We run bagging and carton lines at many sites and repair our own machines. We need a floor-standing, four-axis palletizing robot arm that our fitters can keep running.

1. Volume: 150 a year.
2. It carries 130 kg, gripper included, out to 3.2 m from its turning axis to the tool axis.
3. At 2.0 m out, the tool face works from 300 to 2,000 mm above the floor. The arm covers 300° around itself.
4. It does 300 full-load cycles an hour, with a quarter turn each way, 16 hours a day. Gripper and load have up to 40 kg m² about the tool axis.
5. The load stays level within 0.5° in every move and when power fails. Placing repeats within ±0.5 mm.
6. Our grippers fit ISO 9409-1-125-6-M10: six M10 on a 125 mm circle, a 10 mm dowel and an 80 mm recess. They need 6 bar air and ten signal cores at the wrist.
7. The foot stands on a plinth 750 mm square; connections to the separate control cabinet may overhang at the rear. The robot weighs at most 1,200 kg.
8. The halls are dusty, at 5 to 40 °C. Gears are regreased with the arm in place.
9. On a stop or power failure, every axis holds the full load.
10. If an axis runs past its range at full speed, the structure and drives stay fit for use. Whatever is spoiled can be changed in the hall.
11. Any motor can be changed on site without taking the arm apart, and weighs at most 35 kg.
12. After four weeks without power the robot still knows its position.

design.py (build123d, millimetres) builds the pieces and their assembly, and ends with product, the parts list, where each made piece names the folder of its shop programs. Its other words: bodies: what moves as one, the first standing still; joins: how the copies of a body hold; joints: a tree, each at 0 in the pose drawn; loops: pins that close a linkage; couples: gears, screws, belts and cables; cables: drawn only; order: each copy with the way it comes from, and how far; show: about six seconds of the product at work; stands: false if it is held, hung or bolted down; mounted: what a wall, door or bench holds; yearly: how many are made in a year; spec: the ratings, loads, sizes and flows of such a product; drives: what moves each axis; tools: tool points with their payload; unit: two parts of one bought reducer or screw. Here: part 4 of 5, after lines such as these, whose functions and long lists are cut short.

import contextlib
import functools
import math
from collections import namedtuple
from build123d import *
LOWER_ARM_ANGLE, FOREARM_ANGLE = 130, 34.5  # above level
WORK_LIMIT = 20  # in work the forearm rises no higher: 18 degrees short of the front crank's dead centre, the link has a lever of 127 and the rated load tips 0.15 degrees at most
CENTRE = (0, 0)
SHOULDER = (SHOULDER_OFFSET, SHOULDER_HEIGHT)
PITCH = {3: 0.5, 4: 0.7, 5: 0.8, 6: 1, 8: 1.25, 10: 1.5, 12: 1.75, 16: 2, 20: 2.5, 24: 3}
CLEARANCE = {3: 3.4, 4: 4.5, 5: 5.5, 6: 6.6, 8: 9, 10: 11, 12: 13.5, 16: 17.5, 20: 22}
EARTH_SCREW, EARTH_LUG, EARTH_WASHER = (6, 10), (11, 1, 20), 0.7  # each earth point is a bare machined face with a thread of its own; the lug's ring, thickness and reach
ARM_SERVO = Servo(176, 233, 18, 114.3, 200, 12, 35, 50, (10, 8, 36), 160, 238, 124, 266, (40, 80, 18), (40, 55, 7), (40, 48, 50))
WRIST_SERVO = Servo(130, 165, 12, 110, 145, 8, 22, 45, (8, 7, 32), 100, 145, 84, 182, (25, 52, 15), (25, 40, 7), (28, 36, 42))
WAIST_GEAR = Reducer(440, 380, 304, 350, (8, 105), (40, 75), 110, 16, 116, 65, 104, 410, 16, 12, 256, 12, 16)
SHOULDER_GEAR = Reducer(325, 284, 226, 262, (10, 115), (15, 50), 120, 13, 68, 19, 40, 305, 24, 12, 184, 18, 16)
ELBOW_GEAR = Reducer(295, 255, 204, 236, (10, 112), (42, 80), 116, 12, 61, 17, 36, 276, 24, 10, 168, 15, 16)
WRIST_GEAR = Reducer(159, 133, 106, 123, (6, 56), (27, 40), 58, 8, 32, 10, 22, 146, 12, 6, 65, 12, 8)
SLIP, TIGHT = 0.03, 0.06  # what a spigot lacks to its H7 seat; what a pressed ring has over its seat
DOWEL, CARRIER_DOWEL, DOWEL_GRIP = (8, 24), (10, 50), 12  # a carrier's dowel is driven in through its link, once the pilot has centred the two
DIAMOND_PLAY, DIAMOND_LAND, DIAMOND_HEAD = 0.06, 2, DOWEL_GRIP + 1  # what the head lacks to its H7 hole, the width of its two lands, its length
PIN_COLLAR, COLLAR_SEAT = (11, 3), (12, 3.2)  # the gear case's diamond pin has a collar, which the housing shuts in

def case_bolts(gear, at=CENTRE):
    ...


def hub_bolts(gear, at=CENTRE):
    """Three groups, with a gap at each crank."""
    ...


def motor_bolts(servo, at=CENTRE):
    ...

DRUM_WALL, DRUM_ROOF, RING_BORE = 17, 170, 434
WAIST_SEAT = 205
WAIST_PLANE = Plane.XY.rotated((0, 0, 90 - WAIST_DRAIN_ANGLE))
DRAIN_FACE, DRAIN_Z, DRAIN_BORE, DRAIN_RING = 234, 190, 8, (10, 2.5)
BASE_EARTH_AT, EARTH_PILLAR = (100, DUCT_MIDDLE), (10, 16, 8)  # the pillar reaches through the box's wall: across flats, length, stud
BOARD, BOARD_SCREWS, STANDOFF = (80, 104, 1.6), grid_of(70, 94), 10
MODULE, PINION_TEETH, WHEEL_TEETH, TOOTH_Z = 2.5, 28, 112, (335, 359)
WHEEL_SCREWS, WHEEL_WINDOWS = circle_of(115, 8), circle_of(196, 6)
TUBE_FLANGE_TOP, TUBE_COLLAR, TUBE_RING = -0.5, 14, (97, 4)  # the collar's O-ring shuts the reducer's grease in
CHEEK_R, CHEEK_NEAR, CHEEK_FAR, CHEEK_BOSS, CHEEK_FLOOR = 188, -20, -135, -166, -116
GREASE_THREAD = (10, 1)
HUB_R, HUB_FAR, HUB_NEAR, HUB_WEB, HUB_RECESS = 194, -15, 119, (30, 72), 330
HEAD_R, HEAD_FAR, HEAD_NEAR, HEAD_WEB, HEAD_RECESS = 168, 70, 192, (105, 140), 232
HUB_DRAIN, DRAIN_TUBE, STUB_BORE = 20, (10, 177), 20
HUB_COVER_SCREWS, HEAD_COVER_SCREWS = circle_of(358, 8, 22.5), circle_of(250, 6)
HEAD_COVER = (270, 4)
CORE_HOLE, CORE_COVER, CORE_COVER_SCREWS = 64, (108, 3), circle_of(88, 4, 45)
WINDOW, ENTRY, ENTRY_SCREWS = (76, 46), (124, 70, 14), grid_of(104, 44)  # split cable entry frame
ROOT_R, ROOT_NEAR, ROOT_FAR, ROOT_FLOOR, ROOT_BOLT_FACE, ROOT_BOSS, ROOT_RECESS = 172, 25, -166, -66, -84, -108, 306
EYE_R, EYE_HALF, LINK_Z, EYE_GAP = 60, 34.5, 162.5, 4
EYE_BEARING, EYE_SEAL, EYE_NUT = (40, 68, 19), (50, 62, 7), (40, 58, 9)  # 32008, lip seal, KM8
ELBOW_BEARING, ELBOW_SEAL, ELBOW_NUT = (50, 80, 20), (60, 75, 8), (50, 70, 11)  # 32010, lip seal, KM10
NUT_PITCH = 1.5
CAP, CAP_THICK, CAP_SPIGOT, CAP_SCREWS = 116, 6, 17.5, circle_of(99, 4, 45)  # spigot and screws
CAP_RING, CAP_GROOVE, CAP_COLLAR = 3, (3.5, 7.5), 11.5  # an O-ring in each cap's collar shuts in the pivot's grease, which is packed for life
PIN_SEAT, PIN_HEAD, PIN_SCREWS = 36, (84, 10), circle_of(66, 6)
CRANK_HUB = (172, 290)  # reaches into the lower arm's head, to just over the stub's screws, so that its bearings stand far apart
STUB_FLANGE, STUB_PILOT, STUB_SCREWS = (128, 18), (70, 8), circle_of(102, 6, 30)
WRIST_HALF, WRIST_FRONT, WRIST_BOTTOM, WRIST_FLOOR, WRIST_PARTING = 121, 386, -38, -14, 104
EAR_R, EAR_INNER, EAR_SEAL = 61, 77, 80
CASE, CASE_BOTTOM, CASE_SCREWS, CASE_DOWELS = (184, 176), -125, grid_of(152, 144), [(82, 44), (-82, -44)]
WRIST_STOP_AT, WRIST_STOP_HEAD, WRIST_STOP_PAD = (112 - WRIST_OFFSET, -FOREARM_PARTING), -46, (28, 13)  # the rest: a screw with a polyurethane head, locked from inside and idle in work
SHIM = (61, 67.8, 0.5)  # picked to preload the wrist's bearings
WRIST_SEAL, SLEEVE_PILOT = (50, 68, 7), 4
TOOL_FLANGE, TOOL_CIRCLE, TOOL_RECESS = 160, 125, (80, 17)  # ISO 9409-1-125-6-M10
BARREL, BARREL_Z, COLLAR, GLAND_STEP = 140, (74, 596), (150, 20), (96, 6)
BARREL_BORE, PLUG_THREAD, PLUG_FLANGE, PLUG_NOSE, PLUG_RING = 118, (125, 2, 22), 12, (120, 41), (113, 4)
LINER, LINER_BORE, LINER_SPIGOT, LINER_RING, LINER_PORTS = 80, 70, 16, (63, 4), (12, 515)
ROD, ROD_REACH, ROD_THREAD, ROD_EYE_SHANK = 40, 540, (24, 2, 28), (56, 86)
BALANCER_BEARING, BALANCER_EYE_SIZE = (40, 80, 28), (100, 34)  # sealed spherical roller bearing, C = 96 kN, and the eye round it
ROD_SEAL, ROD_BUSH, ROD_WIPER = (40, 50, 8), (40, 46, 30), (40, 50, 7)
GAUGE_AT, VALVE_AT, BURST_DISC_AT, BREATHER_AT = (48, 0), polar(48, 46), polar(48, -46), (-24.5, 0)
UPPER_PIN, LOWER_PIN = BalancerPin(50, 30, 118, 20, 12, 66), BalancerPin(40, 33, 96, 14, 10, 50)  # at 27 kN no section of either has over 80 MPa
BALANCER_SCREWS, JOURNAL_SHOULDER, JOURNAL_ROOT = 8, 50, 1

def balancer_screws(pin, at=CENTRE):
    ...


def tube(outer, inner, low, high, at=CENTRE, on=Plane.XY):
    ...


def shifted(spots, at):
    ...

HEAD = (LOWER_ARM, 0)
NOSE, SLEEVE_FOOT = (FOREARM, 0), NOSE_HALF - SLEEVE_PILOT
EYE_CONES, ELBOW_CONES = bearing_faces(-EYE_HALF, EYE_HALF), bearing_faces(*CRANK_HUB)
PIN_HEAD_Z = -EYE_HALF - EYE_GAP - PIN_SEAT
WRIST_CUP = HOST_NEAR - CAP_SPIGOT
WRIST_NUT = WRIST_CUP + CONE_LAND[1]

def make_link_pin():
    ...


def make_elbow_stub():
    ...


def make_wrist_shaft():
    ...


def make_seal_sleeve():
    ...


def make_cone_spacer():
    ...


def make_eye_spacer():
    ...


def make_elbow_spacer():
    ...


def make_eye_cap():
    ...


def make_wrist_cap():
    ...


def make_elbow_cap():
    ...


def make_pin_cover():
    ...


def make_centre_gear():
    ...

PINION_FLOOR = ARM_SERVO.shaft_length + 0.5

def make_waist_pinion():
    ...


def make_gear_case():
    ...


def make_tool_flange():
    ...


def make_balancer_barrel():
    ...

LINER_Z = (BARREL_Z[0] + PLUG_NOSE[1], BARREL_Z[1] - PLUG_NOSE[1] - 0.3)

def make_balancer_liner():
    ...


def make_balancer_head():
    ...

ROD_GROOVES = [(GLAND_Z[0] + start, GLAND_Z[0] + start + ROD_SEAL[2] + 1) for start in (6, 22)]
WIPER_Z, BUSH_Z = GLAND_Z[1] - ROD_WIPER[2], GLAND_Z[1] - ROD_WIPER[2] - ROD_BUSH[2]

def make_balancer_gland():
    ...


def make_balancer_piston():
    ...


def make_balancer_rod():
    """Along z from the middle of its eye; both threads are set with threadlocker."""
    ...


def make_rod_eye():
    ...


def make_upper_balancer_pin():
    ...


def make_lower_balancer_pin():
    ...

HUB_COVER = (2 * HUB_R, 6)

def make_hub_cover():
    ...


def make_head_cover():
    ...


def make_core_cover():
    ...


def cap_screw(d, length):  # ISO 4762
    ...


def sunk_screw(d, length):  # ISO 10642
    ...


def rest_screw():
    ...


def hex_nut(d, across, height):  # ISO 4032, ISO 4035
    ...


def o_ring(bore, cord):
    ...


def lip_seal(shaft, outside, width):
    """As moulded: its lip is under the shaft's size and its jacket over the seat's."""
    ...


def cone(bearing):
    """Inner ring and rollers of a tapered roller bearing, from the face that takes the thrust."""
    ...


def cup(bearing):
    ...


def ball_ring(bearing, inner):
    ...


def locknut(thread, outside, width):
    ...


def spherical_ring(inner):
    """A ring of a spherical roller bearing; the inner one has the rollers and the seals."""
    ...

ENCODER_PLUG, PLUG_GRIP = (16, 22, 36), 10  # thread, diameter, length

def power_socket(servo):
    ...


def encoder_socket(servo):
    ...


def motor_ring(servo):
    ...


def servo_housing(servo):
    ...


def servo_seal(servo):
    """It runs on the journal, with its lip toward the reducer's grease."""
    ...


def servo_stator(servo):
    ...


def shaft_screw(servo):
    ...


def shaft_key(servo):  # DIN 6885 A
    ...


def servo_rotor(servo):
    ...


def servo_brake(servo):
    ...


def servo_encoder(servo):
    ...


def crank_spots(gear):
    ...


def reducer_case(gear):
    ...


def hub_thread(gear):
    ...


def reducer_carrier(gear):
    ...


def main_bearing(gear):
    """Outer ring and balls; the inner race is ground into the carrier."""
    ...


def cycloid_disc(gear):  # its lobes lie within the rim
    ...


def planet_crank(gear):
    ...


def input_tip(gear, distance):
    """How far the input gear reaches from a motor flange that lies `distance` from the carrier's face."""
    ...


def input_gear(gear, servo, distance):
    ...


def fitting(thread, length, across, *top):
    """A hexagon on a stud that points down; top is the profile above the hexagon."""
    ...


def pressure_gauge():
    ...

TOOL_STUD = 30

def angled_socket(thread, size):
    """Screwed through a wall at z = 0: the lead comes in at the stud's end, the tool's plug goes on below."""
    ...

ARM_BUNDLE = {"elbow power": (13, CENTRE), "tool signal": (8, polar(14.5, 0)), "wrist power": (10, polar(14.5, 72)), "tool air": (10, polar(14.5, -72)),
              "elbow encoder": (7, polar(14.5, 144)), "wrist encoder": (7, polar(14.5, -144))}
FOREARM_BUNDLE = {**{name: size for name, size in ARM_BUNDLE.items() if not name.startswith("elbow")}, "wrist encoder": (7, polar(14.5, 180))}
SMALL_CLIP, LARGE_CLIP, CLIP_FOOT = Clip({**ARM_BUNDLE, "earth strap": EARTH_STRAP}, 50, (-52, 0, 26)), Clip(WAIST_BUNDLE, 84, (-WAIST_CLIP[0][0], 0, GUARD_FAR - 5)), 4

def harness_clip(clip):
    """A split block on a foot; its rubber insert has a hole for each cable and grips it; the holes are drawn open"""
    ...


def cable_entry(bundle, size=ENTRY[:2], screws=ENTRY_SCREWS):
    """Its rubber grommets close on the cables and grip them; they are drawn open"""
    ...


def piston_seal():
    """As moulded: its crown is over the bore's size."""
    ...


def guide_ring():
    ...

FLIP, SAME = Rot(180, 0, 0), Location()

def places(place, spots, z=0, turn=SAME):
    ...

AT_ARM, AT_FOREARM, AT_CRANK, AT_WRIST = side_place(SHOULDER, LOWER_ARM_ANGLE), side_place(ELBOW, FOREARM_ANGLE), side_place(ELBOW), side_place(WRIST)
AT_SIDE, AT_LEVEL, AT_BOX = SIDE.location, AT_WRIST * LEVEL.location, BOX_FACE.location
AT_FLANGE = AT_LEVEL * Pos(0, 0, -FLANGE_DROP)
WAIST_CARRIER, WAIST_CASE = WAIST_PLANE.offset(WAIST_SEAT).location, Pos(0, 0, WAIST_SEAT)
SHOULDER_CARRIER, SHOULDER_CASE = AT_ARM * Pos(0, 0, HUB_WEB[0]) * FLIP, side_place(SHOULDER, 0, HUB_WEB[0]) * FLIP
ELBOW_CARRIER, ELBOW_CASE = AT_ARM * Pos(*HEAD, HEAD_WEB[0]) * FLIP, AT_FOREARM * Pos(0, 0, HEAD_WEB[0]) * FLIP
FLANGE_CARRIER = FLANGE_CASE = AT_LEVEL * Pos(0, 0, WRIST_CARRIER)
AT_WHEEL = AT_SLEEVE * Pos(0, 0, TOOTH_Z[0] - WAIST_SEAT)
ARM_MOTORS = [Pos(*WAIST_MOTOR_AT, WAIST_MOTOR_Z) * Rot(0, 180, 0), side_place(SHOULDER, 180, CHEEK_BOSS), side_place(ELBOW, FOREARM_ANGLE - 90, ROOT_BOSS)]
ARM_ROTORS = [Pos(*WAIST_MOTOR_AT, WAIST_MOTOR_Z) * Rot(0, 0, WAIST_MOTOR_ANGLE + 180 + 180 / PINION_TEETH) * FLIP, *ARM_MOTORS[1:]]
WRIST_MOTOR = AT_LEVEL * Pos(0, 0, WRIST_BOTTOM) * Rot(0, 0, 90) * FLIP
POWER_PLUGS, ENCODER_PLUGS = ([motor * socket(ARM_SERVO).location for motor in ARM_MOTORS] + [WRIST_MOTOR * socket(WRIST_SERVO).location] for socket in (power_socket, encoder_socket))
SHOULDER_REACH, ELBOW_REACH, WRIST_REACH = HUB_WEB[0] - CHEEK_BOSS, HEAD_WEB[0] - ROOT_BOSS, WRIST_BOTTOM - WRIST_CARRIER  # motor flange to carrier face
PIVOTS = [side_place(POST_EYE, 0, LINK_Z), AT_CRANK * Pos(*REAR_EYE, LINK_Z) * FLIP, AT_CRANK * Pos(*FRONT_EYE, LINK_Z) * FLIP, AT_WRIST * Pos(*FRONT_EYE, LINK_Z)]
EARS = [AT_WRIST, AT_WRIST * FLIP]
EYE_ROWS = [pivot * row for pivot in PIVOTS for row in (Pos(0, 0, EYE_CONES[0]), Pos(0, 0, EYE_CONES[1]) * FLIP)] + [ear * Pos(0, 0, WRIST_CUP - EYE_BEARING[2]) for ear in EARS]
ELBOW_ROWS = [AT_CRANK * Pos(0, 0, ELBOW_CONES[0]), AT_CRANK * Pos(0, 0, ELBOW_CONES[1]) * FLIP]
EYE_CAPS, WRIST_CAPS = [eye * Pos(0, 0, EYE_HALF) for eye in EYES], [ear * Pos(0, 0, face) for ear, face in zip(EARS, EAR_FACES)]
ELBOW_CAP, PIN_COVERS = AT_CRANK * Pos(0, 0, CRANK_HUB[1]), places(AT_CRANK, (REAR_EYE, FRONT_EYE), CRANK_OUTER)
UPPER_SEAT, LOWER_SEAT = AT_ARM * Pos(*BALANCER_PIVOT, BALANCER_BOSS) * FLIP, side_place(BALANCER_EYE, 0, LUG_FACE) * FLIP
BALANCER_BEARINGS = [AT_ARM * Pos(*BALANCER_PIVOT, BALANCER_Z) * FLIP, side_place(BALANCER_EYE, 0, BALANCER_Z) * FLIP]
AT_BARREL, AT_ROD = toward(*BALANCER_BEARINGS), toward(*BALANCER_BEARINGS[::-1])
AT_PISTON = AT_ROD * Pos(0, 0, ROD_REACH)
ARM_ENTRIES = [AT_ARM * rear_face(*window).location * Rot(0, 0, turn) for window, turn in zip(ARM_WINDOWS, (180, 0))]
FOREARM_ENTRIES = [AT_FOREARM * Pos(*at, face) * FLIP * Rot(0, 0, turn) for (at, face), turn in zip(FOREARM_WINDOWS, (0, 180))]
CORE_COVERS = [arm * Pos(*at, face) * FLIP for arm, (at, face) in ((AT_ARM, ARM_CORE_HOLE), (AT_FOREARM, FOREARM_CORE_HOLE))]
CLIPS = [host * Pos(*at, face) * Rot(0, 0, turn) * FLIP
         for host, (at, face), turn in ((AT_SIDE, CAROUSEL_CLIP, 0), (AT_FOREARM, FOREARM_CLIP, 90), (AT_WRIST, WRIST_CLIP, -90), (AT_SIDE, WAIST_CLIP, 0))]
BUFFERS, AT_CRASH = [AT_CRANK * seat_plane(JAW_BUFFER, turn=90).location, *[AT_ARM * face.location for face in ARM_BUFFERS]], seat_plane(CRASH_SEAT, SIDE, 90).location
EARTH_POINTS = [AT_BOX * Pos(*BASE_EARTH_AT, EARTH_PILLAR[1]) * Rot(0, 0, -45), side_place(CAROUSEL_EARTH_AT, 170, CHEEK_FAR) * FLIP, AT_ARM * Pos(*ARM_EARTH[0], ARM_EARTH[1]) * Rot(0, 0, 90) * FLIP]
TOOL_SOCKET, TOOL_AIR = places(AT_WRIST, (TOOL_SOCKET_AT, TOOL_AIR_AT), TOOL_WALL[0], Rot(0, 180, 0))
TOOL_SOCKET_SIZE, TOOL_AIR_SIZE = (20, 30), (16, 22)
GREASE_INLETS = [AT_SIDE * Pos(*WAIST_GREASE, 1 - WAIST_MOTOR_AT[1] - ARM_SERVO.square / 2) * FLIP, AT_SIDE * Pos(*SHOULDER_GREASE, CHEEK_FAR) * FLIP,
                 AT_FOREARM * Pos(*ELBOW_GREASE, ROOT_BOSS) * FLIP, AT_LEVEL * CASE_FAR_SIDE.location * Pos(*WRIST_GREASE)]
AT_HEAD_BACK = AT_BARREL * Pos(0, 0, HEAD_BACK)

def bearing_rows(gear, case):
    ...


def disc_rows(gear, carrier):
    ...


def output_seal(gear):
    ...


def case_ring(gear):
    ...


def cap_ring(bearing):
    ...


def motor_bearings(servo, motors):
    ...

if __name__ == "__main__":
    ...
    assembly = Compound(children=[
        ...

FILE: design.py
        AT_WHEEL * make_centre_gear(),  # Centre gear-1
        *[p * cap_screw(6, 30) for p in places(AT_WHEEL, WHEEL_SCREWS, TOOTH_Z[1] - TOOTH_Z[0] - 7)],  # Centre gear screw
        ARM_ROTORS[0] * make_waist_pinion(),  # Waist pinion-1
        ARM_ROTORS[0] * Pos(0, 0, PINION_FLOOR) * tube(42, CLEARANCE[8], 0, 5),  # Shaft end washer-1
        ARM_ROTORS[0] * Pos(0, 0, PINION_FLOOR + 5) * cap_screw(8, 25),  # Waist pinion screw-1
        *[p * cap_screw(12, 60) for p in places(WAIST_CASE, case_bolts(WAIST_GEAR), WAIST_GEAR.flange_z[0], FLIP)],  # Waist case bolt
        *[p * cap_screw(16, 60) for p in places(WAIST_PLANE.location, hub_bolts(WAIST_GEAR), DRUM_ROOF, FLIP)],  # Waist carrier bolt
        # shoulder
        SHOULDER_CASE * reducer_case(SHOULDER_GEAR),  # Shoulder reducer case-1
        SHOULDER_CARRIER * reducer_carrier(SHOULDER_GEAR),  # Shoulder reducer carrier-1
        *[p * main_bearing(SHOULDER_GEAR) for p in bearing_rows(SHOULDER_GEAR, SHOULDER_CASE)],  # Shoulder main bearing
        *[p * cycloid_disc(SHOULDER_GEAR) for p in disc_rows(SHOULDER_GEAR, SHOULDER_CARRIER)],  # Shoulder cycloid disc
        *[p * planet_crank(SHOULDER_GEAR) for p in places(SHOULDER_CARRIER, crank_spots(SHOULDER_GEAR))],  # Shoulder planet crank
        SHOULDER_CASE * output_seal(SHOULDER_GEAR),  # Shoulder output seal-1
        SHOULDER_CASE * Pos(0, 0, SHOULDER_GEAR.flange_z[1] + 8) * o_ring(*case_ring(SHOULDER_GEAR)),  # Shoulder O-ring-1
        ARM_ROTORS[1] * input_gear(SHOULDER_GEAR, ARM_SERVO, SHOULDER_REACH),  # Shoulder input gear-1
        ARM_ROTORS[1] * Pos(0, 0, input_tip(SHOULDER_GEAR, SHOULDER_REACH)) * cap_screw(8, 60),  # Shoulder gear screw-1
        *[p * cap_screw(12, 140) for p in places(AT_SIDE, case_bolts(SHOULDER_GEAR, SHOULDER), CHEEK_FAR, FLIP)],  # Shoulder case bolt
        *[p * cap_screw(16, 65) for p in places(AT_ARM, hub_bolts(SHOULDER_GEAR), HUB_WEB[1])],  # Shoulder carrier bolt
        AT_ARM * Pos(0, 0, HUB_NEAR) * make_hub_cover(),  # Hub cover-1
        *[p * sunk_screw(6, 16) for p in places(AT_ARM, HUB_COVER_SCREWS, HUB_NEAR + HUB_COVER[1])],  # Hub cover screw
        # elbow
        ELBOW_CASE * reducer_case(ELBOW_GEAR),  # Elbow reducer case-1
        ELBOW_CARRIER * reducer_carrier(ELBOW_GEAR),  # Elbow reducer carrier-1
        *[p * main_bearing(ELBOW_GEAR) for p in bearing_rows(ELBOW_GEAR, ELBOW_CASE)],  # Elbow main bearing
        *[p * cycloid_disc(ELBOW_GEAR) for p in disc_rows(ELBOW_GEAR, ELBOW_CARRIER)],  # Elbow cycloid disc
        *[p * planet_crank(ELBOW_GEAR) for p in places(ELBOW_CARRIER, crank_spots(ELBOW_GEAR))],  # Elbow planet crank
        ELBOW_CASE * output_seal(ELBOW_GEAR),  # Elbow output seal-1
        ELBOW_CASE * Pos(0, 0, ELBOW_GEAR.flange_z[1] + 8) * o_ring(*case_ring(ELBOW_GEAR)),  # Elbow O-ring-1
        ARM_ROTORS[2] * input_gear(ELBOW_GEAR, ARM_SERVO, ELBOW_REACH),  # Elbow input gear-1
        ARM_ROTORS[2] * Pos(0, 0, input_tip(ELBOW_GEAR, ELBOW_REACH)) * cap_screw(8, 80),  # Elbow gear screw-1
        *[p * cap_screw(10, 140) for p in places(AT_FOREARM, case_bolts(ELBOW_GEAR), ROOT_BOLT_FACE - 4, FLIP)],  # Elbow case bolt
        *[p * tube(25, 10.5, 0, 4) for p in places(AT_FOREARM, case_bolts(ELBOW_GEAR), ROOT_BOLT_FACE, FLIP)],  # Elbow case washer
        *[p * cap_screw(16, 60) for p in places(AT_ARM, hub_bolts(ELBOW_GEAR, HEAD), HEAD_WEB[1])],  # Elbow carrier bolt
        AT_ARM * Pos(*HEAD) * make_elbow_stub(),  # Elbow stub-1
        *[p * cap_screw(10, 35) for p in places(AT_ARM, shifted(STUB_SCREWS, HEAD), HEAD_WEB[1] + STUB_FLANGE[1])],  # Stub screw
        AT_ARM * Pos(*HEAD, HEAD_NEAR - HEAD_COVER[1]) * make_head_cover(),  # Head cover-1
        *[p * sunk_screw(4, 12) for p in places(AT_ARM, shifted(HEAD_COVER_SCREWS, HEAD), HEAD_NEAR)],  # Head cover screw
        # pivots of the bell crank, the links and the wrist
        *[p * cone(ELBOW_BEARING) for p in ELBOW_ROWS],  # Crank cone
        *[p * cup(ELBOW_BEARING) for p in ELBOW_ROWS],  # Crank cup
        AT_CRANK * Pos(0, 0, ELBOW_CONES[0] + ELBOW_BEARING[2]) * make_elbow_spacer(),  # Elbow spacer-1
        AT_CRANK * Pos(0, 0, CRANK_HUB[0]) * lip_seal(*ELBOW_SEAL),  # Crank seal-1
        AT_CRANK * Pos(0, 0, ELBOW_CONES[1]) * locknut(*ELBOW_NUT),  # Crank locknut-1
        ELBOW_CAP * make_elbow_cap(),  # Elbow cap-1
        ELBOW_CAP * Pos(0, 0, -sum(CAP_GROOVE) / 2) * o_ring(*cap_ring(ELBOW_BEARING)),  # Elbow cap O-ring-1
        *[p * make_link_pin() for p in PIVOTS],  # Link pin
        *[p * sunk_screw(6, 20) for pivot in PIVOTS for p in places(pivot, PIN_SCREWS, PIN_HEAD_Z - PIN_HEAD[1], FLIP)],  # Pin screw
        *[p * cone(EYE_BEARING) for p in EYE_ROWS],  # Pivot cone
        *[p * cup(EYE_BEARING) for p in EYE_ROWS],  # Pivot cup
        *[p * Pos(0, 0, EYE_CONES[0] + EYE_BEARING[2]) * make_eye_spacer() for p in PIVOTS],  # Eye spacer
        *[p * Pos(0, 0, -EYE_HALF) * lip_seal(*EYE_SEAL) for p in PIVOTS],  # Eye seal
        *[p * locknut(*EYE_NUT) for p in [pivot * Pos(0, 0, EYE_CONES[1]) for pivot in PIVOTS] + [AT_WRIST * Pos(0, 0, WRIST_NUT)]],  # Pivot locknut
        *[p * make_eye_cap() for p in EYE_CAPS],  # Eye cap
        *[p * Pos(0, 0, -sum(CAP_GROOVE) / 2) * o_ring(*cap_ring(EYE_BEARING)) for p in EYE_CAPS],  # Eye cap O-ring
        *[p * make_wrist_cap() for p in WRIST_CAPS],  # Wrist cap
        *[p * Pos(0, 0, -sum(CAP_GROOVE) / 2) * o_ring(*cap_ring(EYE_BEARING)) for p in WRIST_CAPS],  # Wrist cap O-ring
        *[p * make_pin_cover() for p in PIN_COVERS],  # Pin cover
        *[p * sunk_screw(5, 16) for lid in (*EYE_CAPS, *WRIST_CAPS, ELBOW_CAP, *PIN_COVERS) for p in places(lid, CAP_SCREWS, CAP_THICK)],  # Cap screw
        AT_WRIST * make_wrist_shaft(),  # Wrist shaft-1
        AT_WRIST * Pos(0, 0, WRIST_CUP) * make_cone_spacer(),  # Cone spacer-1
        *[p * Pos(0, 0, SLEEVE_FOOT) * make_seal_sleeve() for p in EARS],  # Seal sleeve
        *[p * Pos(0, 0, EAR_SEAL) * lip_seal(*WRIST_SEAL) for p in EARS],  # Wrist seal
        EARS[1] * Pos(0, 0, WRIST_CUP) * tube(SHIM[1], SHIM[0], 0, SHIM[2]),  # Wrist shim-1
        AT_LEVEL * Pos(*WRIST_STOP_AT, WRIST_STOP_HEAD) * FLIP * rest_screw(),  # Wrist stop screw-1
        AT_LEVEL * Pos(*WRIST_STOP_AT, WRIST_FLOOR) * hex_nut(12, 18, 6),  # Wrist stop nut-1
        # flange axis
        AT_LEVEL * make_gear_case(),  # Gear case-1
        *[p * cap_screw(10, 100) for p in places(AT_LEVEL, CASE_SCREWS, CASE_BOTTOM + 11, FLIP)],  # Gear case screw
        WRIST_MOTOR * servo_housing(WRIST_SERVO),  # Wrist motor housing-1
        WRIST_MOTOR * servo_stator(WRIST_SERVO),  # Wrist stator-1
        WRIST_MOTOR * servo_rotor(WRIST_SERVO),  # Wrist rotor-1
        *[p * ball_ring(WRIST_SERVO.bearing, True) for p in motor_bearings(WRIST_SERVO, [WRIST_MOTOR])],  # Wrist motor bearing inner
        *[p * ball_ring(WRIST_SERVO.bearing, False) for p in motor_bearings(WRIST_SERVO, [WRIST_MOTOR])],  # Wrist motor bearing outer
        WRIST_MOTOR * servo_brake(WRIST_SERVO),  # Wrist brake-1
        WRIST_MOTOR * servo_encoder(WRIST_SERVO),  # Wrist encoder-1
        WRIST_MOTOR * shaft_key(WRIST_SERVO),  # Wrist motor key-1
        WRIST_MOTOR * servo_seal(WRIST_SERVO),  # Wrist motor oil seal-1
        WRIST_MOTOR * Pos(0, 0, -0.4 * motor_ring(WRIST_SERVO)[1]) * o_ring(*motor_ring(WRIST_SERVO)),  # Wrist motor O-ring-1
        *[p * cap_screw(8, 25) for p in places(WRIST_MOTOR, motor_bolts(WRIST_SERVO), -WRIST_SERVO.plate, FLIP)],  # Wrist motor screw
        FLANGE_CASE * reducer_case(WRIST_GEAR),  # Flange reducer case-1
        FLANGE_CARRIER * reducer_carrier(WRIST_GEAR),  # Flange reducer carrier-1
        *[p * main_bearing(WRIST_GEAR) for p in bearing_rows(WRIST_GEAR, FLANGE_CASE)],  # Flange main bearing
        *[p * cycloid_disc(WRIST_GEAR) for p in disc_rows(WRIST_GEAR, FLANGE_CARRIER)],  # Flange cycloid disc
        *[p * planet_crank(WRIST_GEAR) for p in places(FLANGE_CARRIER, crank_spots(WRIST_GEAR))],  # Flange planet crank
        FLANGE_CASE * output_seal(WRIST_GEAR),  # Flange output seal-1
        FLANGE_CASE * Pos(0, 0, WRIST_GEAR.flange_z[1] + 8) * o_ring(*case_ring(WRIST_GEAR)),  # Flange O-ring-1
        WRIST_MOTOR * input_gear(WRIST_GEAR, WRIST_SERVO, WRIST_REACH),  # Flange input gear-1
        WRIST_MOTOR * Pos(0, 0, input_tip(WRIST_GEAR, WRIST_REACH)) * cap_screw(6, 45),  # Flange gear screw-1
        *[p * cap_screw(6, 25) for p in places(FLANGE_CASE, case_bolts(WRIST_GEAR), WRIST_GEAR.flange_z[0], FLIP)],  # Flange case bolt
        AT_FLANGE * make_tool_flange(),  # Tool flange-1
        *[p * cap_screw(8, 35) for p in places(AT_FLANGE, hub_bolts(WRIST_GEAR), TOOL_RECESS[1], FLIP)],  # Flange carrier bolt
        TOOL_SOCKET * angled_socket(*TOOL_SOCKET_SIZE),  # Tool socket-1
        TOOL_AIR * angled_socket(*TOOL_AIR_SIZE),  # Tool air coupling-1
        # balancer
        AT_BARREL * make_balancer_barrel(),  # Balancer barrel-1
        AT_BARREL * make_balancer_head(),  # Balancer head-1
        AT_BARREL * make_balancer_gland(),  # Balancer gland-1
        AT_BARREL * make_balancer_liner(),  # Balancer liner-1
        *[AT_BARREL * Pos(0, 0, z + way * (PLUG_NOSE[1] - 6.5)) * o_ring(*PLUG_RING) for z, way in zip(BARREL_Z, (1, -1))],  # Barrel O-ring
        AT_BARREL * Pos(0, 0, LINER_Z[0] + LINER_SPIGOT - 6.5) * o_ring(*LINER_RING),  # Liner O-ring-1
        *[AT_BARREL * Pos(0, 0, high) * FLIP * lip_seal(*ROD_SEAL) for _, high in ROD_GROOVES],  # Rod seal
        AT_BARREL * Pos(0, 0, BUSH_Z) * tube(ROD_BUSH[1] + TIGHT, ROD_BUSH[0] + 0.08, 0, ROD_BUSH[2]),  # Rod bush-1
        AT_BARREL * Pos(0, 0, WIPER_Z) * lip_seal(*ROD_WIPER),  # Rod wiper-1
        AT_HEAD_BACK * Pos(*GAUGE_AT) * FLIP * pressure_gauge(),  # Pressure gauge-1
        AT_HEAD_BACK * Pos(*VALVE_AT) * FLIP * fitting(GREASE_THREAD[0], 10, 14, (8, 5), (8, 14)),  # Charging valve-1
        AT_HEAD_BACK * Pos(*BURST_DISC_AT) * FLIP * fitting(GREASE_THREAD[0], 8, 14, (10, 5), (10, 8)),  # Burst disc-1
        AT_HEAD_BACK * Pos(*BREATHER_AT) * FLIP * fitting(GREASE_THREAD[0], 8, 11, (10, 5), (8, 9)),  # Breather-1
        AT_ROD * make_balancer_rod(),  # Balancer rod-1
        AT_ROD * make_rod_eye(),  # Rod eye-1
        AT_PISTON * make_balancer_piston(),  # Balancer piston-1
        AT_PISTON * piston_seal(),  # Piston seal-1
        AT_PISTON * guide_ring(),  # Guide ring-1
        UPPER_SEAT * make_upper_balancer_pin(),  # Upper balancer pin-1
        LOWER_SEAT * make_lower_balancer_pin(),  # Lower balancer pin-1
        *[p * cap_screw(UPPER_PIN.screw, 45) for p in places(UPPER_SEAT, balancer_screws(UPPER_PIN), UPPER_PIN.thick)],  # Upper pin screw
        *[p * cap_screw(LOWER_PIN.screw, 35) for p in places(LOWER_SEAT, balancer_screws(LOWER_PIN), LOWER_PIN.thick)],  # Lower pin screw
        *[p * spherical_ring(True) for p in BALANCER_BEARINGS],  # Balancer bearing inner
        *[p * spherical_ring(False) for p in BALANCER_BEARINGS],  # Balancer bearing outer
        *[p * Pos(0, 0, BALANCER_BEARING[2] / 2) * locknut(*EYE_NUT) for p in BALANCER_BEARINGS],  # Balancer locknut
        # cable ways
        *[p * make_core_cover() for p in CORE_COVERS],  # Core cover
        *[p * cap_screw(6, 12) for cover in CORE_COVERS for p in places(cover, CORE_COVER_SCREWS, CORE_COVER[1])],  # Core cover screw
        *[p * cable_entry(ARM_BUNDLE) for p in ARM_ENTRIES],  # Arm cable entry
        *[p * cable_entry(FOREARM_BUNDLE) for p in FOREARM_ENTRIES],  # Forearm cable entry
        *[p * cap_screw(6, 25) for entry in ARM_ENTRIES + FOREARM_ENTRIES for p in places(entry, ENTRY_SCREWS, ENTRY[2])],  # Entry screw

        *[p * harness_clip(SMALL_CLIP) for p in CLIPS[:3]],  # Harness clip
        CLIPS[3] * harness_clip(LARGE_CLIP),  # Waist clip-1
        *[p * Pos(0, 0, CLIP_FOOT) * cap_screw(8, 16) for p in CLIPS],  # Clip screw
    ])


# ================================================================ the product
UP, DOWN, NEAR, FAR, BACK = [0, 0, 1], [0, 0, -1], [0, -1, 0], [0, 1, 0], [-1, 0, 0]
CREAM, DARK, URETHANE = "#e8dbb9 paint", "#2c2d31 paint", "#d8c79c plastic"
SHOULDER_RATIO, ELBOW_RATIO, FLANGE_RATIO, SLEEVE_RATIO = 159, 139, 57, 35.61


def point(place):
    return [round(value, 3) for value in place.position]


def heading(place, way=1):
    return [round(way * value, 5) for value in Plane(place).z_dir]


def copies(name, first=1, last=0):
    return [f"{name}-{k}" for k in range(first, max(first, last) + 1)]


def each(*names):
    return [f"{name}-1" for name in names]


def made(name, material, finish, *threads):
    return {name: {"folder": name.lower().replace(" ", "_"), "material": material, "finish": finish, **({"threads": list(threads)} if threads else {})}}


def bought(name, article, material, finish, grams, *threads):
    return {name: {"bought": article, "material": material, "finish": finish, "grams": grams, **({"threads": list(threads)} if threads else {})}}


def rubber(name, article, grams, material="rubber NBR"):
    return bought(name, article, material, "black rubber", grams)


def thread(male, d, start, end, pitch=None, at=CENTRE, on=Plane.XY):
    return {"male": male, "d": d, "pitch": pitch or PITCH[d], "from": point(on.location * Pos(*at, start)), "to": point(on.location * Pos(*at, end))}


def servo_pieces(servo, article, names, grams):
    end = servo.shaft_length
    threads = {0: [thread(True, servo.plug[0], PLUG_GRIP, 0, 1, on=power_socket(servo))], 2: [thread(False, shaft_screw(servo), end, end - 24)],
               6: [thread(True, ENCODER_PLUG[0], PLUG_GRIP, 0, 1, on=encoder_socket(servo))]}
    looks = [("aluminium", DARK), ("steel", "copper"), *[("steel", "steel")] * 4, ("PBT-GF30", "black plastic"), ("steel", "steel"), ("rubber FKM", "black rubber")]
    return {name: bought(name, article, *look, mass, *threads.get(k, ()))[name] for k, (name, look, mass) in enumerate(zip(names, looks, grams))}


def reducer_pieces(axis, gear, article, case, carrier, bearing, disc, crank, sun):
    tapped_case = [] if gear in (WAIST_GEAR, WRIST_GEAR) else [thread(False, gear.bolt, *gear.flange_z[::-1], at=at) for at in case_bolts(gear)]
    tapped_sun = [thread(False, 6, TOOTH_Z[0] - WAIST_SEAT, TOOTH_Z[0] - WAIST_SEAT - 16, at=at) for at in WHEEL_SCREWS] if gear is WAIST_GEAR else []
    tapped_drain = [] if gear is WAIST_GEAR else [thread(False, GREASE_THREAD[0], 0, 12, GREASE_THREAD[1])]
    return {**bought(f"{axis} reducer case", article, "steel", CREAM if gear is ELBOW_GEAR else "blackened steel", case, *tapped_case),
            **bought(f"{axis} reducer carrier", article, "steel", "blackened steel", carrier, *tapped_drain, *[thread(False, gear.hub_bolt, 0, hub_thread(gear), at=at) for at in hub_bolts(gear)]),
            **bought(f"{axis} main bearing", article, "steel", "steel", bearing), **bought(f"{axis} cycloid disc", article, "steel", "steel", disc),
            **bought(f"{axis} planet crank", article, "steel", "steel", crank), **rubber(f"{axis} output seal", article, round(gear.race / 3)),
            **bought(f"{axis} {'sun sleeve' if gear is WAIST_GEAR else 'input gear'}", article, "steel", "steel", sun, *tapped_sun),
            f"{axis} O-ring": {"bought": "ORING {}x{}".format(*case_ring(gear))}}


def stud_fitting(name, article, material, finish, grams, d, pitch, length):
    return bought(name, article, material, finish, grams, thread(True, d, 0, -length, pitch))


def nut(name, article, size, grams):
    return bought(name, article, "steel", "steel", grams, thread(False, size[0], 0, size[2], NUT_PITCH))


def rings(names, article, *grams):
    return {name: bought(name, article, "steel", "steel", mass)[name] for name, mass in zip(names, grams)}


ARM_SERVO_PARTS = ["Motor housing", "Stator", "Rotor", "Motor bearing inner", "Motor bearing outer", "Brake", "Encoder", "Motor key", "Motor oil seal"]
WRIST_SERVO_PARTS = [f"Wrist {name.lower()}" for name in ARM_SERVO_PARTS]
CAP_SCREW_SIZES = {
    "Sensor screw": "M5x16", "Box screw": "M8x30", "Plate screw": "M6x16", "Socket screw": "M4x12", "Battery cover screw": "M5x10", "Board screw": "M3x6",
    "Motor screw": "M12x40", "Centre gear screw": "M6x30", "Waist pinion screw": "M8x25", "Waist case bolt": "M12x60", "Waist carrier bolt": "M16x60", "Shoulder gear screw": "M8x60",
    "Shoulder case bolt": "M12x140", "Shoulder carrier bolt": "M16x65", "Elbow gear screw": "M8x80", "Elbow case bolt": "M10x140", "Elbow carrier bolt": "M16x60", "Stub screw": "M10x35",
    "Gear case screw": "M10x100", "Wrist motor screw": "M8x25", "Flange gear screw": "M6x45", "Flange case bolt": "M6x25", "Flange carrier bolt": "M8x35", "Core cover screw": "M6x12",
    "Entry screw": "M6x25", "Box entry screw": "M6x25", "Clip screw": "M8x16", "Bumper screw": "M8x20", "Crash block screw": "M8x20", "Upper pin screw": "M12x45", "Lower pin screw": "M10x35"}
SUNK_SCREW_SIZES = {"Hub cover screw": "M6x16", "Head cover screw": "M4x12", "Pin screw": "M6x20", "Cap screw": "M5x16"}
IRON, LIGHT_ALLOY, SHAFT_STEEL, BAR_ALLOY, SHEET = "ductile iron", "aluminium A356", "alloy steel 42CrMo4", "aluminium 6061-T6", "steel DC01"
PLUG_D, PLUG_PITCH, PLUG_LENGTH = PLUG_THREAD
ROD_D, ROD_PITCH, ROD_LENGTH = ROD_THREAD

PIECES = {
    **made("Base", IRON, CREAM), **made("Carousel", IRON, CREAM), **made("Lower arm", IRON, CREAM),
    **made("Bell crank", IRON, CREAM), **made("Rear link", IRON, CREAM), **made("Forearm link", IRON, CREAM),
    **made("Forearm", LIGHT_ALLOY, CREAM), **made("Wrist housing", LIGHT_ALLOY, CREAM), **made("Connector box", LIGHT_ALLOY, CREAM),
    **made("Gear case", BAR_ALLOY, CREAM), **made("Eye cap", BAR_ALLOY, CREAM), **made("Wrist cap", BAR_ALLOY, CREAM), **made("Elbow cap", BAR_ALLOY, CREAM), **made("Pin cover", BAR_ALLOY, CREAM),
    **made("Link pin", SHAFT_STEEL, "blackened steel"), **made("Elbow stub", SHAFT_STEEL, "blackened steel"), **made("Wrist shaft", SHAFT_STEEL, "blackened steel"),
    **made("Upper balancer pin", SHAFT_STEEL, "blackened steel"), **made("Lower balancer pin", SHAFT_STEEL, "blackened steel"), **made("Tool flange", "steel C45", "blackened steel"),
    **made("Seal sleeve", "steel C45", "steel"), **made("Eye spacer", "steel C45", "steel"), **made("Elbow spacer", "steel C45", "steel"), **made("Cable tube", "steel C45", "blackened steel"),
    **made("Stop pin", SHAFT_STEEL, "blackened steel"), **made("Cone spacer", "steel C45", "steel"), **made("Balancer liner", "structural steel S355", "steel"),
    **made("Centre gear", "case-hardening steel 16MnCr5", "steel"), **made("Waist pinion", "case-hardening steel 16MnCr5", "steel"),
    **made("Balancer barrel", "structural steel S355", CREAM, *[thread(False, PLUG_D, z, z + way * (PLUG_LENGTH - 3), PLUG_PITCH) for z, way in zip(BARREL_Z, (1, -1))]),
    **made("Balancer head", "steel C45", CREAM, thread(True, PLUG_D, BARREL_Z[0] + PLUG_LENGTH, BARREL_Z[0] + 4, PLUG_PITCH)),
    **made("Balancer gland", "steel C45", CREAM, thread(True, PLUG_D, BARREL_Z[1] - PLUG_LENGTH, BARREL_Z[1] - 4, PLUG_PITCH)),
    **made("Balancer piston", "steel C45", "steel", thread(False, ROD_D, 0, ROD_LENGTH + 1, ROD_PITCH)),
    **made("Balancer rod", "hardened shaft steel", "blackened steel", *[thread(True, ROD_D, z + way * ROD_LENGTH, z + way * 4, ROD_PITCH) for z, way in ((ROD_EYE_SHANK[1], -1), (ROD_REACH, 1))]),
    **made("Rod eye", "steel C45", CREAM, thread(False, ROD_D, ROD_EYE_SHANK[1], ROD_EYE_SHANK[1] - ROD_LENGTH - 1, ROD_PITCH)),
    **made("Hub cover", "aluminium 5052-H32", CREAM), **made("Head cover", "aluminium 5052-H32", CREAM), **made("Core cover", SHEET, CREAM),
    **made("Connector plate", "mild steel S235", CREAM), **made("Battery cover", SHEET, CREAM), **made("Box gasket", "rubber NBR", "black rubber"), **made("Hatch gasket", "rubber NBR", "black rubber"),
    **made("Battery board", "FR4", "green"),
    **servo_pieces(ARM_SERVO, "AC servo motor 400 V 5.5 kW, 35 N m at 1500 rpm, 88 N m peak, 3500 rpm at most, with 24 V brake of 72 N m, oil seal 40x55x7, thermal protector and absolute encoder", ARM_SERVO_PARTS, (6700, 8800, 6000, 110, 260, 4000, 700, 20, 12)),
    **servo_pieces(WRIST_SERVO, "AC servo motor 400 V 1.5 kW, 7.2 N m at 2000 rpm, 21 N m peak, 4000 rpm at most, with 24 V brake of 12 N m, oil seal 25x40x7, thermal protector and absolute encoder", WRIST_SERVO_PARTS, (2000, 2400, 1700, 40, 90, 1200, 400, 13, 8)),
    **reducer_pieces("Waist", WAIST_GEAR, "hollow cycloidal reducer of size RV-320C, 35.61:1", 20500, 27000, 2300, 10200, 1900, 2100),
    **reducer_pieces("Shoulder", SHOULDER_GEAR, "cycloidal reducer of size RV-500N, 159:1", 13300, 22200, 1400, 6800, 1500, 770),
    **reducer_pieces("Elbow", ELBOW_GEAR, "cycloidal reducer of size RV-380N, 139:1", 10800, 17000, 1050, 5000, 1100, 880),
    **reducer_pieces("Flange", WRIST_GEAR, "cycloidal reducer of size RV-42N, 57:1", 1550, 2400, 170, 580, 170, 350),
    **rings(("Pivot cone", "Pivot cup"), "tapered roller bearing 32008 X", 180, 95), **rings(("Crank cone", "Crank cup"), "tapered roller bearing 32010 X", 240, 130),
    **rings(("Sleeve bearing inner", "Sleeve bearing outer"), "ball bearing 6820", 120, 190),
    **rings(("Balancer bearing inner", "Balancer bearing outer"), "sealed spherical roller bearing BS2-2208-2RS, 40x80x28", 350, 220),
    **nut("Pivot locknut", "self-locking locknut KM8, M40x1.5", EYE_NUT, 85), **nut("Crank locknut", "self-locking locknut KM10, M50x1.5", ELBOW_NUT, 140),
    **nut("Balancer locknut", "self-locking locknut KM8, M40x1.5", EYE_NUT, 85),
    **rubber("Eye seal", "lip seal 50x62x7", 12), **rubber("Crank seal", "lip seal 60x75x8", 18), **rubber("Wrist seal", "lip seal 50x68x7", 17), **rubber("Tube seal", "lip seal 80x100x10", 42),
    **rubber("Rod seal", "gas spring rod seal 40x50x8, 400 bar", 6), **rubber("Piston seal", "gas spring piston seal 70x58x8, 400 bar", 9), **rubber("Rod wiper", "metal-cased rod wiper 40x50x7", 12),
    **rubber("Stop sleeve", "buffer sleeve 62x43x73", 135),
    "Guide ring": {"bought": "split guide strip 15x1.5", "material": "PTFE", "finish": "dark grey plastic", "grams": 10, "flexible": True}, **bought("Rod bush", "plain bush 40x46x30", "phosphor bronze", "bronze", 105),
    **bought("Bumper", "polyurethane crash buffer 80x50x24 on a steel plate, 95 Shore A, 100 kN", "TPE", URETHANE, 250),
    **bought("Crash block", "crash absorber 80x64x56, pre-crushed aluminium honeycomb on a steel plate, 150 kN over 36 mm", "aluminium", CREAM, 340),
    **bought("Earth lug", "crimped ring lug DIN 46234 6-6", "copper", "nickel", 2), **bought("Earth lug washer", "serrated lock washer DIN 6798 A6.4", "steel", "zinc steel", 0.4),
    **bought("Earth pillar", "hexagon pillar M6x16, male and female", "brass", "nickel", 11,
             thread(True, EARTH_SCREW[0], 0, -EARTH_PILLAR[2]), thread(False, EARTH_SCREW[0], EARTH_PILLAR[1], EARTH_PILLAR[1] - EARTH_SCREW[1])),
    **stud_fitting("Wrist stop screw", "buffer screw M12x45 with a polyurethane head 28x13", "steel", URETHANE, 62, 12, PITCH[12], 45),
    **bought("Earth lock washer", "serrated lock washer DIN 6798 A6.4", "steel", "zinc steel", 0.4), **bought("Shaft end washer", "shaft end washer 42x9x5", "steel", "blackened steel", 52),
    **{name: bought(name, f"hardened diamond locating pin {d} p6 x {length}, head {d - DIAMOND_PLAY:g} x {DIAMOND_HEAD}{more}", "steel", "steel", grams)[name]
       for name, (d, length), more, grams in (("Carrier dowel", CARRIER_DOWEL, "", 27), ("Diamond pin", DOWEL, "", 7), ("Collar pin", DOWEL, ", collar {} x {}".format(*PIN_COLLAR), 8))},
    **bought("Wrist shim", "shim for a bearing's outer ring 61x68x0.5", "steel", "steel", 3), **bought("Elbow case washer", "heavy washer DIN 7349 10.5x25x4", "steel", "blackened steel", 13),
    **stud_fitting("Grease nipple", "grease nipple DIN 71412 A M10x1", "steel", "zinc steel", 9, *GREASE_THREAD, 7),
    **stud_fitting("Grease plug", "screw plug M10x1 with bonded seal", "steel", "zinc steel", 9, *GREASE_THREAD, 8),
    **stud_fitting("Charging valve", "nitrogen charging valve M10x1 with bonded seal, 250 bar", "steel", "zinc steel", 16, *GREASE_THREAD, 10),
    **stud_fitting("Burst disc", "burst disc plug M10x1 with bonded seal, 160 bar", "steel", "zinc steel", 14, *GREASE_THREAD, 8),
    **stud_fitting("Pressure gauge", "pressure gauge 40 mm, 0 to 160 bar, M10x1 with bonded seal", "steel", "zinc steel", 70, *GREASE_THREAD, 10),
    **stud_fitting("Breather", "one-way breather M10x1, which lets air out and none in", "brass", "brass", 12, *GREASE_THREAD, 8),
    **bought("Drain tube", "lubrication extension M10x1, 177 long, set with thread sealant", "steel", "zinc steel", 75,
             thread(True, GREASE_THREAD[0], 0, -8, GREASE_THREAD[1]), thread(False, GREASE_THREAD[0], DRAIN_TUBE[1], DRAIN_TUBE[1] - 10, GREASE_THREAD[1])),
    **stud_fitting("Air inlet", "push-in bulkhead union M16x1.5 for 10 mm tube", "brass", "nickel", 45, 16, 1.5, 18),
    **stud_fitting("Tool air coupling", "bulkhead elbow M16x1.5 for 10 mm tube", "brass", "nickel", 70, 16, 1.5, TOOL_STUD),
    **stud_fitting("Tool socket", "angled bulkhead socket M23, 12 poles, 24 V 8 A", "zinc", "nickel", 110, 20, 1.5, TOOL_STUD),
    **bought("Power plug", "keyed motor plug M40, 6 poles, 630 V 70 A", "zinc", "black plastic", 260, thread(False, ARM_SERVO.plug[0], 0, PLUG_GRIP, 1)),
    **bought("Wrist power plug", "keyed motor plug M28, 6 poles, 630 V 46 A", "zinc", "black plastic", 130, thread(False, WRIST_SERVO.plug[0], 0, PLUG_GRIP, 1)),
    **bought("Encoder plug", "keyed encoder plug M16, 10 poles", "zinc", "black plastic", 40, thread(False, ENCODER_PLUG[0], 0, PLUG_GRIP, 1)),
    **bought("Power socket", "heavy-duty bulkhead socket 24B, 500 V, 10 x 70 A, 8 x 16 A and earth", "aluminium", "grey paint", 420),
    **bought("Signal socket", "heavy-duty bulkhead socket 16B, 72 x 10 A and earth", "aluminium", "grey paint", 310),
    **bought("Home sensor", "inductive proximity sensor 24 V, 10 mm range", "PBT-GF30", CREAM, 110),
    **bought("Box cable entry", "split cable entry frame with 11 grommets", "PA6-GF30", "black plastic", 280),
    **bought("Arm cable entry", "split cable entry frame with 6 grommets", "PA6-GF30", "black plastic", 130),
    **bought("Forearm cable entry", "split cable entry frame with 4 grommets", "PA6-GF30", "black plastic", 135),
    **bought("Harness clip", "split cable clamp 50 mm with a rubber insert for 7 cables", "PA6-GF30", "black plastic", 75),
    **bought("Waist clip", "split cable clamp 84 mm with a rubber insert for 10 cables", "PA6-GF30", "black plastic", 200),
    "Motor O-ring": {"bought": "ORING {}x{}".format(*motor_ring(ARM_SERVO))}, "Wrist motor O-ring": {"bought": "ORING {}x{}".format(*motor_ring(WRIST_SERVO))},
    "Barrel O-ring": {"bought": "ORING {}x{}".format(*PLUG_RING)}, "Tube O-ring": {"bought": "ORING {}x{}".format(*TUBE_RING)},
    "Liner O-ring": {"bought": "ORING {}x{}".format(*LINER_RING)}, "Drain O-ring": {"bought": "ORING {}x{}".format(*DRAIN_RING)},
    "Eye cap O-ring": {"bought": "ORING {}x{}".format(*cap_ring(EYE_BEARING))}, "Elbow cap O-ring": {"bought": "ORING {}x{}".format(*cap_ring(ELBOW_BEARING))},
    "Dowel": {"bought": "ISO2338 {}x{}".format(*DOWEL)}, "Standoff": {"bought": f"STANDOFF M3x{STANDOFF}"},
    "Sensor gland": {"bought": "GLAND M12"}, "Earth screw": {"bought": "ISO4762 M6x16", "finish": "zinc steel"}, "Earth nut": {"bought": "ISO4032 M6"}, "Tube screw": {"bought": "ISO10642 M6x20"},
    "Wrist stop nut": {"bought": "ISO4035 M12"}, "Stop pin screw": {"bought": "ISO4026 M8x20"}, "Earth lug screw": {"bought": "ISO4762 M{}x{}".format(*EARTH_SCREW), "finish": "zinc steel"},
    "Wrist cap O-ring": {"bought": "ORING {}x{}".format(*cap_ring(EYE_BEARING))},
    **{name: {"bought": f"ISO4762 {size}"} for name, size in CAP_SCREW_SIZES.items()},
    **{name: {"bought": f"ISO10642 {size}", "finish": CREAM} for name, size in SUNK_SCREW_SIZES.items()}}


def stator_side(k):
    """What stands still of the servo on axis k; axis 4 has the small one."""
    names, n = (WRIST_SERVO_PARTS, 1) if k == 4 else (ARM_SERVO_PARTS, k)
    return [f"{names[i]}-{n}" for i in (0, 1, 5, 6, 8)] + copies(names[4], 2 * n - 1, 2 * n)


def rotor_side(k):
    names, n = (WRIST_SERVO_PARTS, 1) if k == 4 else (ARM_SERVO_PARTS, k)
    return [f"{names[i]}-{n}" for i in (2, 7)] + copies(names[3], 2 * n - 1, 2 * n)


def motor_screws(k):
    return copies("Wrist motor screw", 1, 4) if k == 4 else copies("Motor screw", 4 * k - 3, 4 * k)


def motor_o_ring(k):
    return "Wrist motor O-ring-1" if k == 4 else f"Motor O-ring-{k}"


def motor_plugs(k):
    return ["Wrist power plug-1" if k == 4 else f"Power plug-{k}", f"Encoder plug-{k}"]


def motor_fittings(k):
    return [*stator_side(k), *motor_screws(k), motor_o_ring(k), *motor_plugs(k), f"Grease nipple-{k}"]


def bumper_screws(k):
    return copies("Bumper screw", 2 * k - 1, 2 * k)


def earth_point(k):
    return [f"Earth lug-{k}", f"Earth lug washer-{k}", f"Earth lug screw-{k}"]


def case_side(axis):
    return each(f"{axis} reducer case", f"{axis} output seal") + copies(f"{axis} main bearing", 1, 2)


def carrier_side(axis):
    return each(f"{axis} reducer carrier") + copies(f"{axis} cycloid disc", 1, 2) + copies(f"{axis} planet crank", 1, 3)


def case_fittings(axis, gear):
    return [*case_side(axis), f"{axis} O-ring-1", *copies(f"{axis} case bolt", 1, gear.bolts)]


def carrier_bolts(axis, gear):
    return copies(f"{axis} carrier bolt", 1, gear.hub_bolts)


def pin_screws(k):
    return copies("Pin screw", 6 * k - 5, 6 * k)


def cap_screws(k):
    return copies("Cap screw", 4 * k - 3, 4 * k)


def pin_side(k):
    return [f"Link pin-{k}", f"Pivot locknut-{k}", *pin_screws(k), *copies("Pivot cone", 2 * k - 1, 2 * k)]


def eye_side(k):
    return [f"Eye seal-{k}", f"Eye spacer-{k}", f"Eye cap-{k}", f"Eye cap O-ring-{k}", *cap_screws(k), *copies("Pivot cup", 2 * k - 1, 2 * k)]


HEAD_FITTINGS = each("Charging valve", "Burst disc", "Breather", "Pressure gauge")
BODIES = {
    "base": ["Base-1"],
    "carousel": [*each("Carousel", "Tube seal", "Harness clip", "Clip screw", "Waist clip", "Lower balancer pin", "Crash block"), *case_fittings("Waist", WAIST_GEAR), *case_fittings("Shoulder", SHOULDER_GEAR),
                 *motor_fittings(1), *motor_fittings(2), *pin_side(1), *copies("Crash block screw", 1, 2), *copies("Lower pin screw", 1, BALANCER_SCREWS), "Clip screw-4", "Sleeve bearing outer-2",
                 "Balancer bearing inner-2", "Balancer locknut-2", *earth_point(2)],
    "lower arm": [*each("Lower arm", "Hub cover", "Head cover", "Elbow stub", "Crank locknut", "Upper balancer pin", "Balancer bearing inner", "Balancer locknut", "Core cover", "Drain tube"),
                  *carrier_side("Shoulder"), *carrier_bolts("Shoulder", SHOULDER_GEAR), *carrier_side("Elbow"), *carrier_bolts("Elbow", ELBOW_GEAR), *copies("Carrier dowel", 2, 3),
                  *copies("Hub cover screw", 1, 8), *copies("Head cover screw", 1, 6), *copies("Stub screw", 1, 6), *copies("Crank cone", 1, 2), *copies("Upper pin screw", 1, BALANCER_SCREWS),
                  *copies("Core cover screw", 1, 4), *copies("Arm cable entry", 1, 2), *copies("Entry screw", 1, 8), *copies("Grease plug", 2, 3), *copies("Bumper", 2, 4), *copies("Bumper screw", 3, 8),
                  *earth_point(3)],
    "forearm": [*each("Forearm", "Wrist shaft", "Cone spacer"), *case_fittings("Elbow", ELBOW_GEAR), *motor_fittings(3), *copies("Seal sleeve", 1, 2), *copies("Pivot cone", 9, 10), "Pivot locknut-5",
                "Core cover-2", *copies("Core cover screw", 5, 8), *copies("Forearm cable entry", 1, 2), *copies("Entry screw", 9, 16), "Harness clip-2", "Clip screw-2",
                *copies("Elbow case washer", 1, ELBOW_GEAR.bolts)],
    "wrist": [*each("Wrist housing", "Gear case", "Tool socket", "Tool air coupling"), *case_fittings("Flange", WRIST_GEAR), *motor_fittings(4), *pin_side(4), *copies("Gear case screw", 1, 4),
              "Dowel-1", "Collar pin-1", *copies("Wrist seal", 1, 2), *copies("Pivot cup", 9, 10), *copies("Wrist cap", 1, 2), *copies("Wrist cap O-ring", 1, 2), *cap_screws(5), *cap_screws(6),
              *each("Wrist shim", "Wrist stop screw", "Wrist stop nut"), "Harness clip-3", "Clip screw-3"],
    "flange": ["Tool flange-1", "Diamond pin-1", "Grease plug-4", *carrier_side("Flange"), *carrier_bolts("Flange", WRIST_GEAR)],
    "bell crank": [*each("Bell crank", "Crank seal", "Elbow spacer", "Elbow cap", "Elbow cap O-ring"), *copies("Crank cup", 1, 2), *pin_side(2), *pin_side(3), *copies("Pin cover", 1, 2),
                   *copies("Cap screw", 25, 36), "Bumper-1", *bumper_screws(1)],
    "rear link": ["Rear link-1", *eye_side(1), *eye_side(2)],
    "forearm link": ["Forearm link-1", *eye_side(3), *eye_side(4)],
    "balancer barrel": [*each("Balancer barrel", "Balancer liner", "Balancer head", "Balancer gland", "Liner O-ring", "Rod bush", "Rod wiper", "Balancer bearing outer"), *HEAD_FITTINGS,
                        *copies("Barrel O-ring", 1, 2), *copies("Rod seal", 1, 2)],
    "balancer rod": [*each("Balancer rod", "Rod eye", "Balancer piston", "Piston seal", "Guide ring"), "Balancer bearing outer-2"],
    "sun sleeve": [*each("Waist sun sleeve", "Centre gear"), *copies("Centre gear screw", 1, 8), *copies("Sleeve bearing inner", 1, 2)],
    "waist rotor": [*rotor_side(1), *each("Waist pinion", "Shaft end washer", "Waist pinion screw")],
    "shoulder rotor": [*rotor_side(2), *each("Shoulder input gear", "Shoulder gear screw")],
    "elbow rotor": [*rotor_side(3), *each("Elbow input gear", "Elbow gear screw")],
    "flange rotor": [*rotor_side(4), *each("Flange input gear", "Flange gear screw")]}

PRESSED = [
    ("Carrier dowel-1", "Base-1"), ("Carrier dowel-2", "Lower arm-1"), ("Carrier dowel-3", "Lower arm-1"), ("Diamond pin-1", "Tool flange-1"), ("Dowel-1", "Gear case-1"), ("Collar pin-1", "Gear case-1"),
    ("Stop sleeve-1", "Stop pin-1"), ("Tube seal-1", "Carousel-1"), ("Crank seal-1", "Bell crank-1"), ("Rod bush-1", "Balancer gland-1"), ("Rod wiper-1", "Balancer gland-1"),
    ("Balancer bearing outer-1", "Balancer head-1"), ("Balancer bearing outer-2", "Rod eye-1"),
    *[(ring, "Waist sun sleeve-1") for ring in copies("Sleeve bearing inner", 1, 2)], *[(ring, "Bell crank-1") for ring in copies("Crank cup", 1, 2)],
    *[(ring, "Rear link-1") for ring in copies("Pivot cup", 1, 4) + copies("Eye seal", 1, 2)], *[(ring, "Forearm link-1") for ring in copies("Pivot cup", 5, 8) + copies("Eye seal", 3, 4)],
    *[(ring, "Wrist housing-1") for ring in copies("Wrist seal", 1, 2)], *[(standoff, "Battery cover-1") for standoff in copies("Standoff", 1, 4)]]


def hinge(name, on, moves, place, axis=FAR, **more):
    return {"name": name, "type": "hinge", "on": on, "moves": moves, "at": point(place), "axis": axis, **more}


# The controller also bounds shoulder + elbow: in work to PARKED_OVER at least, which holds the forearm to WORK_LIMIT, and always to FOREARM_DOWN at most, where its link nears the lower arm
PARKED_OVER, FOREARM_DOWN, SHOULDER_RANGE, ELBOW_RANGE = FOREARM_ANGLE - WORK_LIMIT, 150, [-6, 135], [-65, 60]
# Where that bound doesn't hold yet, as in mastering, the forearm's horn and the bell crank's jaw keep shoulder + elbow above -2
# Joints without a range follow the loops and the gearing, the wrist pivot as far as its rest; the balancer's gas pulls along its stroke
JOINTS = [
    hinge("waist", "base", "carousel", WAIST_CARRIER, UP, range=[-165, 165]),
    hinge("shoulder", "carousel", "lower arm", SHOULDER_CARRIER, range=SHOULDER_RANGE, after={"elbow": FOREARM_DOWN - SHOULDER_RANGE[1]}),
    hinge("elbow", "lower arm", "forearm", ELBOW_CARRIER, range=ELBOW_RANGE, after={"shoulder": PARKED_OVER - ELBOW_RANGE[0]}),
    hinge("wrist pivot", "forearm", "wrist", AT_WRIST),
    hinge("flange", "wrist", "flange", FLANGE_CARRIER, UP, range=[-360, 360]),
    hinge("crank pivot", "lower arm", "bell crank", AT_CRANK * Pos(0, 0, sum(ELBOW_CONES) / 2)),
    hinge("post pivot", "carousel", "rear link", PIVOTS[0]),
    hinge("front pivot", "bell crank", "forearm link", PIVOTS[2]),
    hinge("balancer pivot", "lower arm", "balancer barrel", BALANCER_BEARINGS[0]),
    {"name": "balancer stroke", "type": "slide", "on": "balancer barrel", "moves": "balancer rod", "at": point(AT_PISTON), "axis": heading(AT_BARREL)},
    hinge("sun sleeve", "carousel", "sun sleeve", AT_WHEEL, UP),
    hinge("waist rotor", "carousel", "waist rotor", ARM_MOTORS[0], UP),
    hinge("shoulder rotor", "carousel", "shoulder rotor", ARM_MOTORS[1]),
    hinge("elbow rotor", "forearm", "elbow rotor", ARM_MOTORS[2]),
    hinge("flange rotor", "wrist", "flange rotor", WRIST_MOTOR, UP)]


# ---------------------------------------------------------------- order of assembly
def put(names, way=None, travel=0, **more):
    return {"put": [names] if isinstance(names, str) else names, **({"from": way, "travel": travel} if way else {}), **more}


def group(name, *steps):
    return {"group": name, "steps": list(steps)}


def reducer_group(axis, *more):
    return group(f"{axis} reducer", put(case_side(axis) + carrier_side(axis)), put(f"{axis} O-ring-1", in_place="opened"), *more)


def motor_group(k, rotor, *gear):
    return group(f"motor {k}", put(stator_side(k) + rotor_side(k)), put(motor_o_ring(k), heading(rotor), 70), *[put(name, heading(rotor), 130) for name in gear])


def motor_steps(k, motor, travel):
    return [put(f"@motor {k}", heading(motor, -1), travel), put(motor_screws(k), heading(motor, -1), 50)]


def plug_steps(k):
    return [put(motor_plugs(k), heading(POWER_PLUGS[k - 1]), 20), put(f"Grease nipple-{k}", heading(GREASE_INLETS[k - 1]), 15)]


def carrier_steps(axis, gear, dowel, way, travel):
    """The pilot centres the link, the bolts are started, the dowel is driven in with its lands across the radius, and then the bolts are torqued."""
    return [put(carrier_bolts(axis, gear), way, travel), put(dowel, way, travel)]


def bumper_steps(k):
    return [put(f"Bumper-{k}", heading(BUFFERS[k - 1]), 10), put(bumper_screws(k), heading(BUFFERS[k - 1]), 45)]


def earth_steps(k):
    return [put(name, heading(EARTH_POINTS[k - 1]), 20) for name in earth_point(k)]


def bearing_steps(kind, first, spacer, way, travel=90):
    row = lambda n: put([f"{kind} cone-{n}", f"{kind} cup-{n}"], way, travel)
    return [row(first), put(spacer, way, travel - 20), row(first + 1)]


def eye_steps(k):
    return [put(f"Eye seal-{k}", heading(PIVOTS[k - 1], -1), 15), *bearing_steps("Pivot", 2 * k - 1, f"Eye spacer-{k}", heading(PIVOTS[k - 1]))]


def cap_steps(name, k, way):
    return [put(name, way, 30), put(cap_screws(k), way, 25)]


def sealed_cap_steps(name, n, k, way):
    return [group(f"cap {k}", put(f"{name}-{n}"), put(f"{name} O-ring-{n}", in_place="opened")), *cap_steps(f"@cap {k}", k, way)]


def pin_steps(k):
    out, back = heading(PIVOTS[k - 1]), heading(PIVOTS[k - 1], -1)
    return [put(f"Link pin-{k}", back, 125), put(pin_screws(k), back, 30), put(f"Pivot locknut-{k}", out, 20), *sealed_cap_steps("Eye cap", k, k, out)]


DOWN_BARREL, UP_BARREL, ARM_BACK = heading(AT_BARREL), heading(AT_ROD), heading(ARM_ENTRIES[0])
# What is "opened" is a ring that is stretched or folded into its groove
ORDER = [
    group("base", put("Base-1"), put(["Cable tube-1", "Home sensor-1", "Sensor gland-1", "Drain O-ring-1"], UP, 70), put(copies("Tube screw", 1, 4) + copies("Sensor screw", 1, 2), UP, 40),
          put("Stop pin-1", UP, 180), put("Stop pin screw-1", BACK, 60), put("Stop sleeve-1", UP, 90), put("Tube O-ring-1", in_place="opened"), put("Grease plug-1", FAR, 15)),
    # the carousel hangs in a turn-over stand while its reducer and then the base are bolted to its underside; the whole is then set on its feet
    reducer_group("Waist", put(["Sleeve bearing inner-1", "Sleeve bearing outer-1"], UP, 40), put("Waist sun sleeve-1", UP, 50), put("Centre gear-1", UP, 60),
                  put(copies("Centre gear screw", 1, 8), UP, 45), put(["Sleeve bearing inner-2", "Sleeve bearing outer-2"], UP, 25)),
    group("carousel", put("Carousel-1"), put("Tube seal-1", DOWN, 160), put("@Waist reducer", DOWN, 150), put(copies("Waist case bolt", 1, WAIST_GEAR.bolts), DOWN, 70),
          put("@base", DOWN, 220), *carrier_steps("Waist", WAIST_GEAR, "Carrier dowel-1", DOWN, 70)),
    put("@carousel"), put("Waist clip-1", FAR, 20), put("Clip screw-4", FAR, 25),
    motor_group(1, ARM_ROTORS[0], *each("Waist pinion", "Shaft end washer", "Waist pinion screw")), *motor_steps(1, ARM_MOTORS[0], 90),
    reducer_group("Shoulder", put("Grease plug-2", NEAR, 15)), put("@Shoulder reducer", NEAR, 100), put(copies("Shoulder case bolt", 1, SHOULDER_GEAR.bolts), FAR, 150), *earth_steps(2),
    motor_group(2, ARM_ROTORS[1], *each("Shoulder input gear", "Shoulder gear screw")), *motor_steps(2, ARM_MOTORS[1], 110), *plug_steps(1), *plug_steps(2),
    put("Crash block-1", heading(AT_CRASH), 10), put(copies("Crash block screw", 1, 2), heading(AT_CRASH), 75), put(["Harness clip-1", "Lower balancer pin-1"], FAR, 40), put(["Clip screw-1", *copies("Lower pin screw", 1, BALANCER_SCREWS)], FAR, 40),
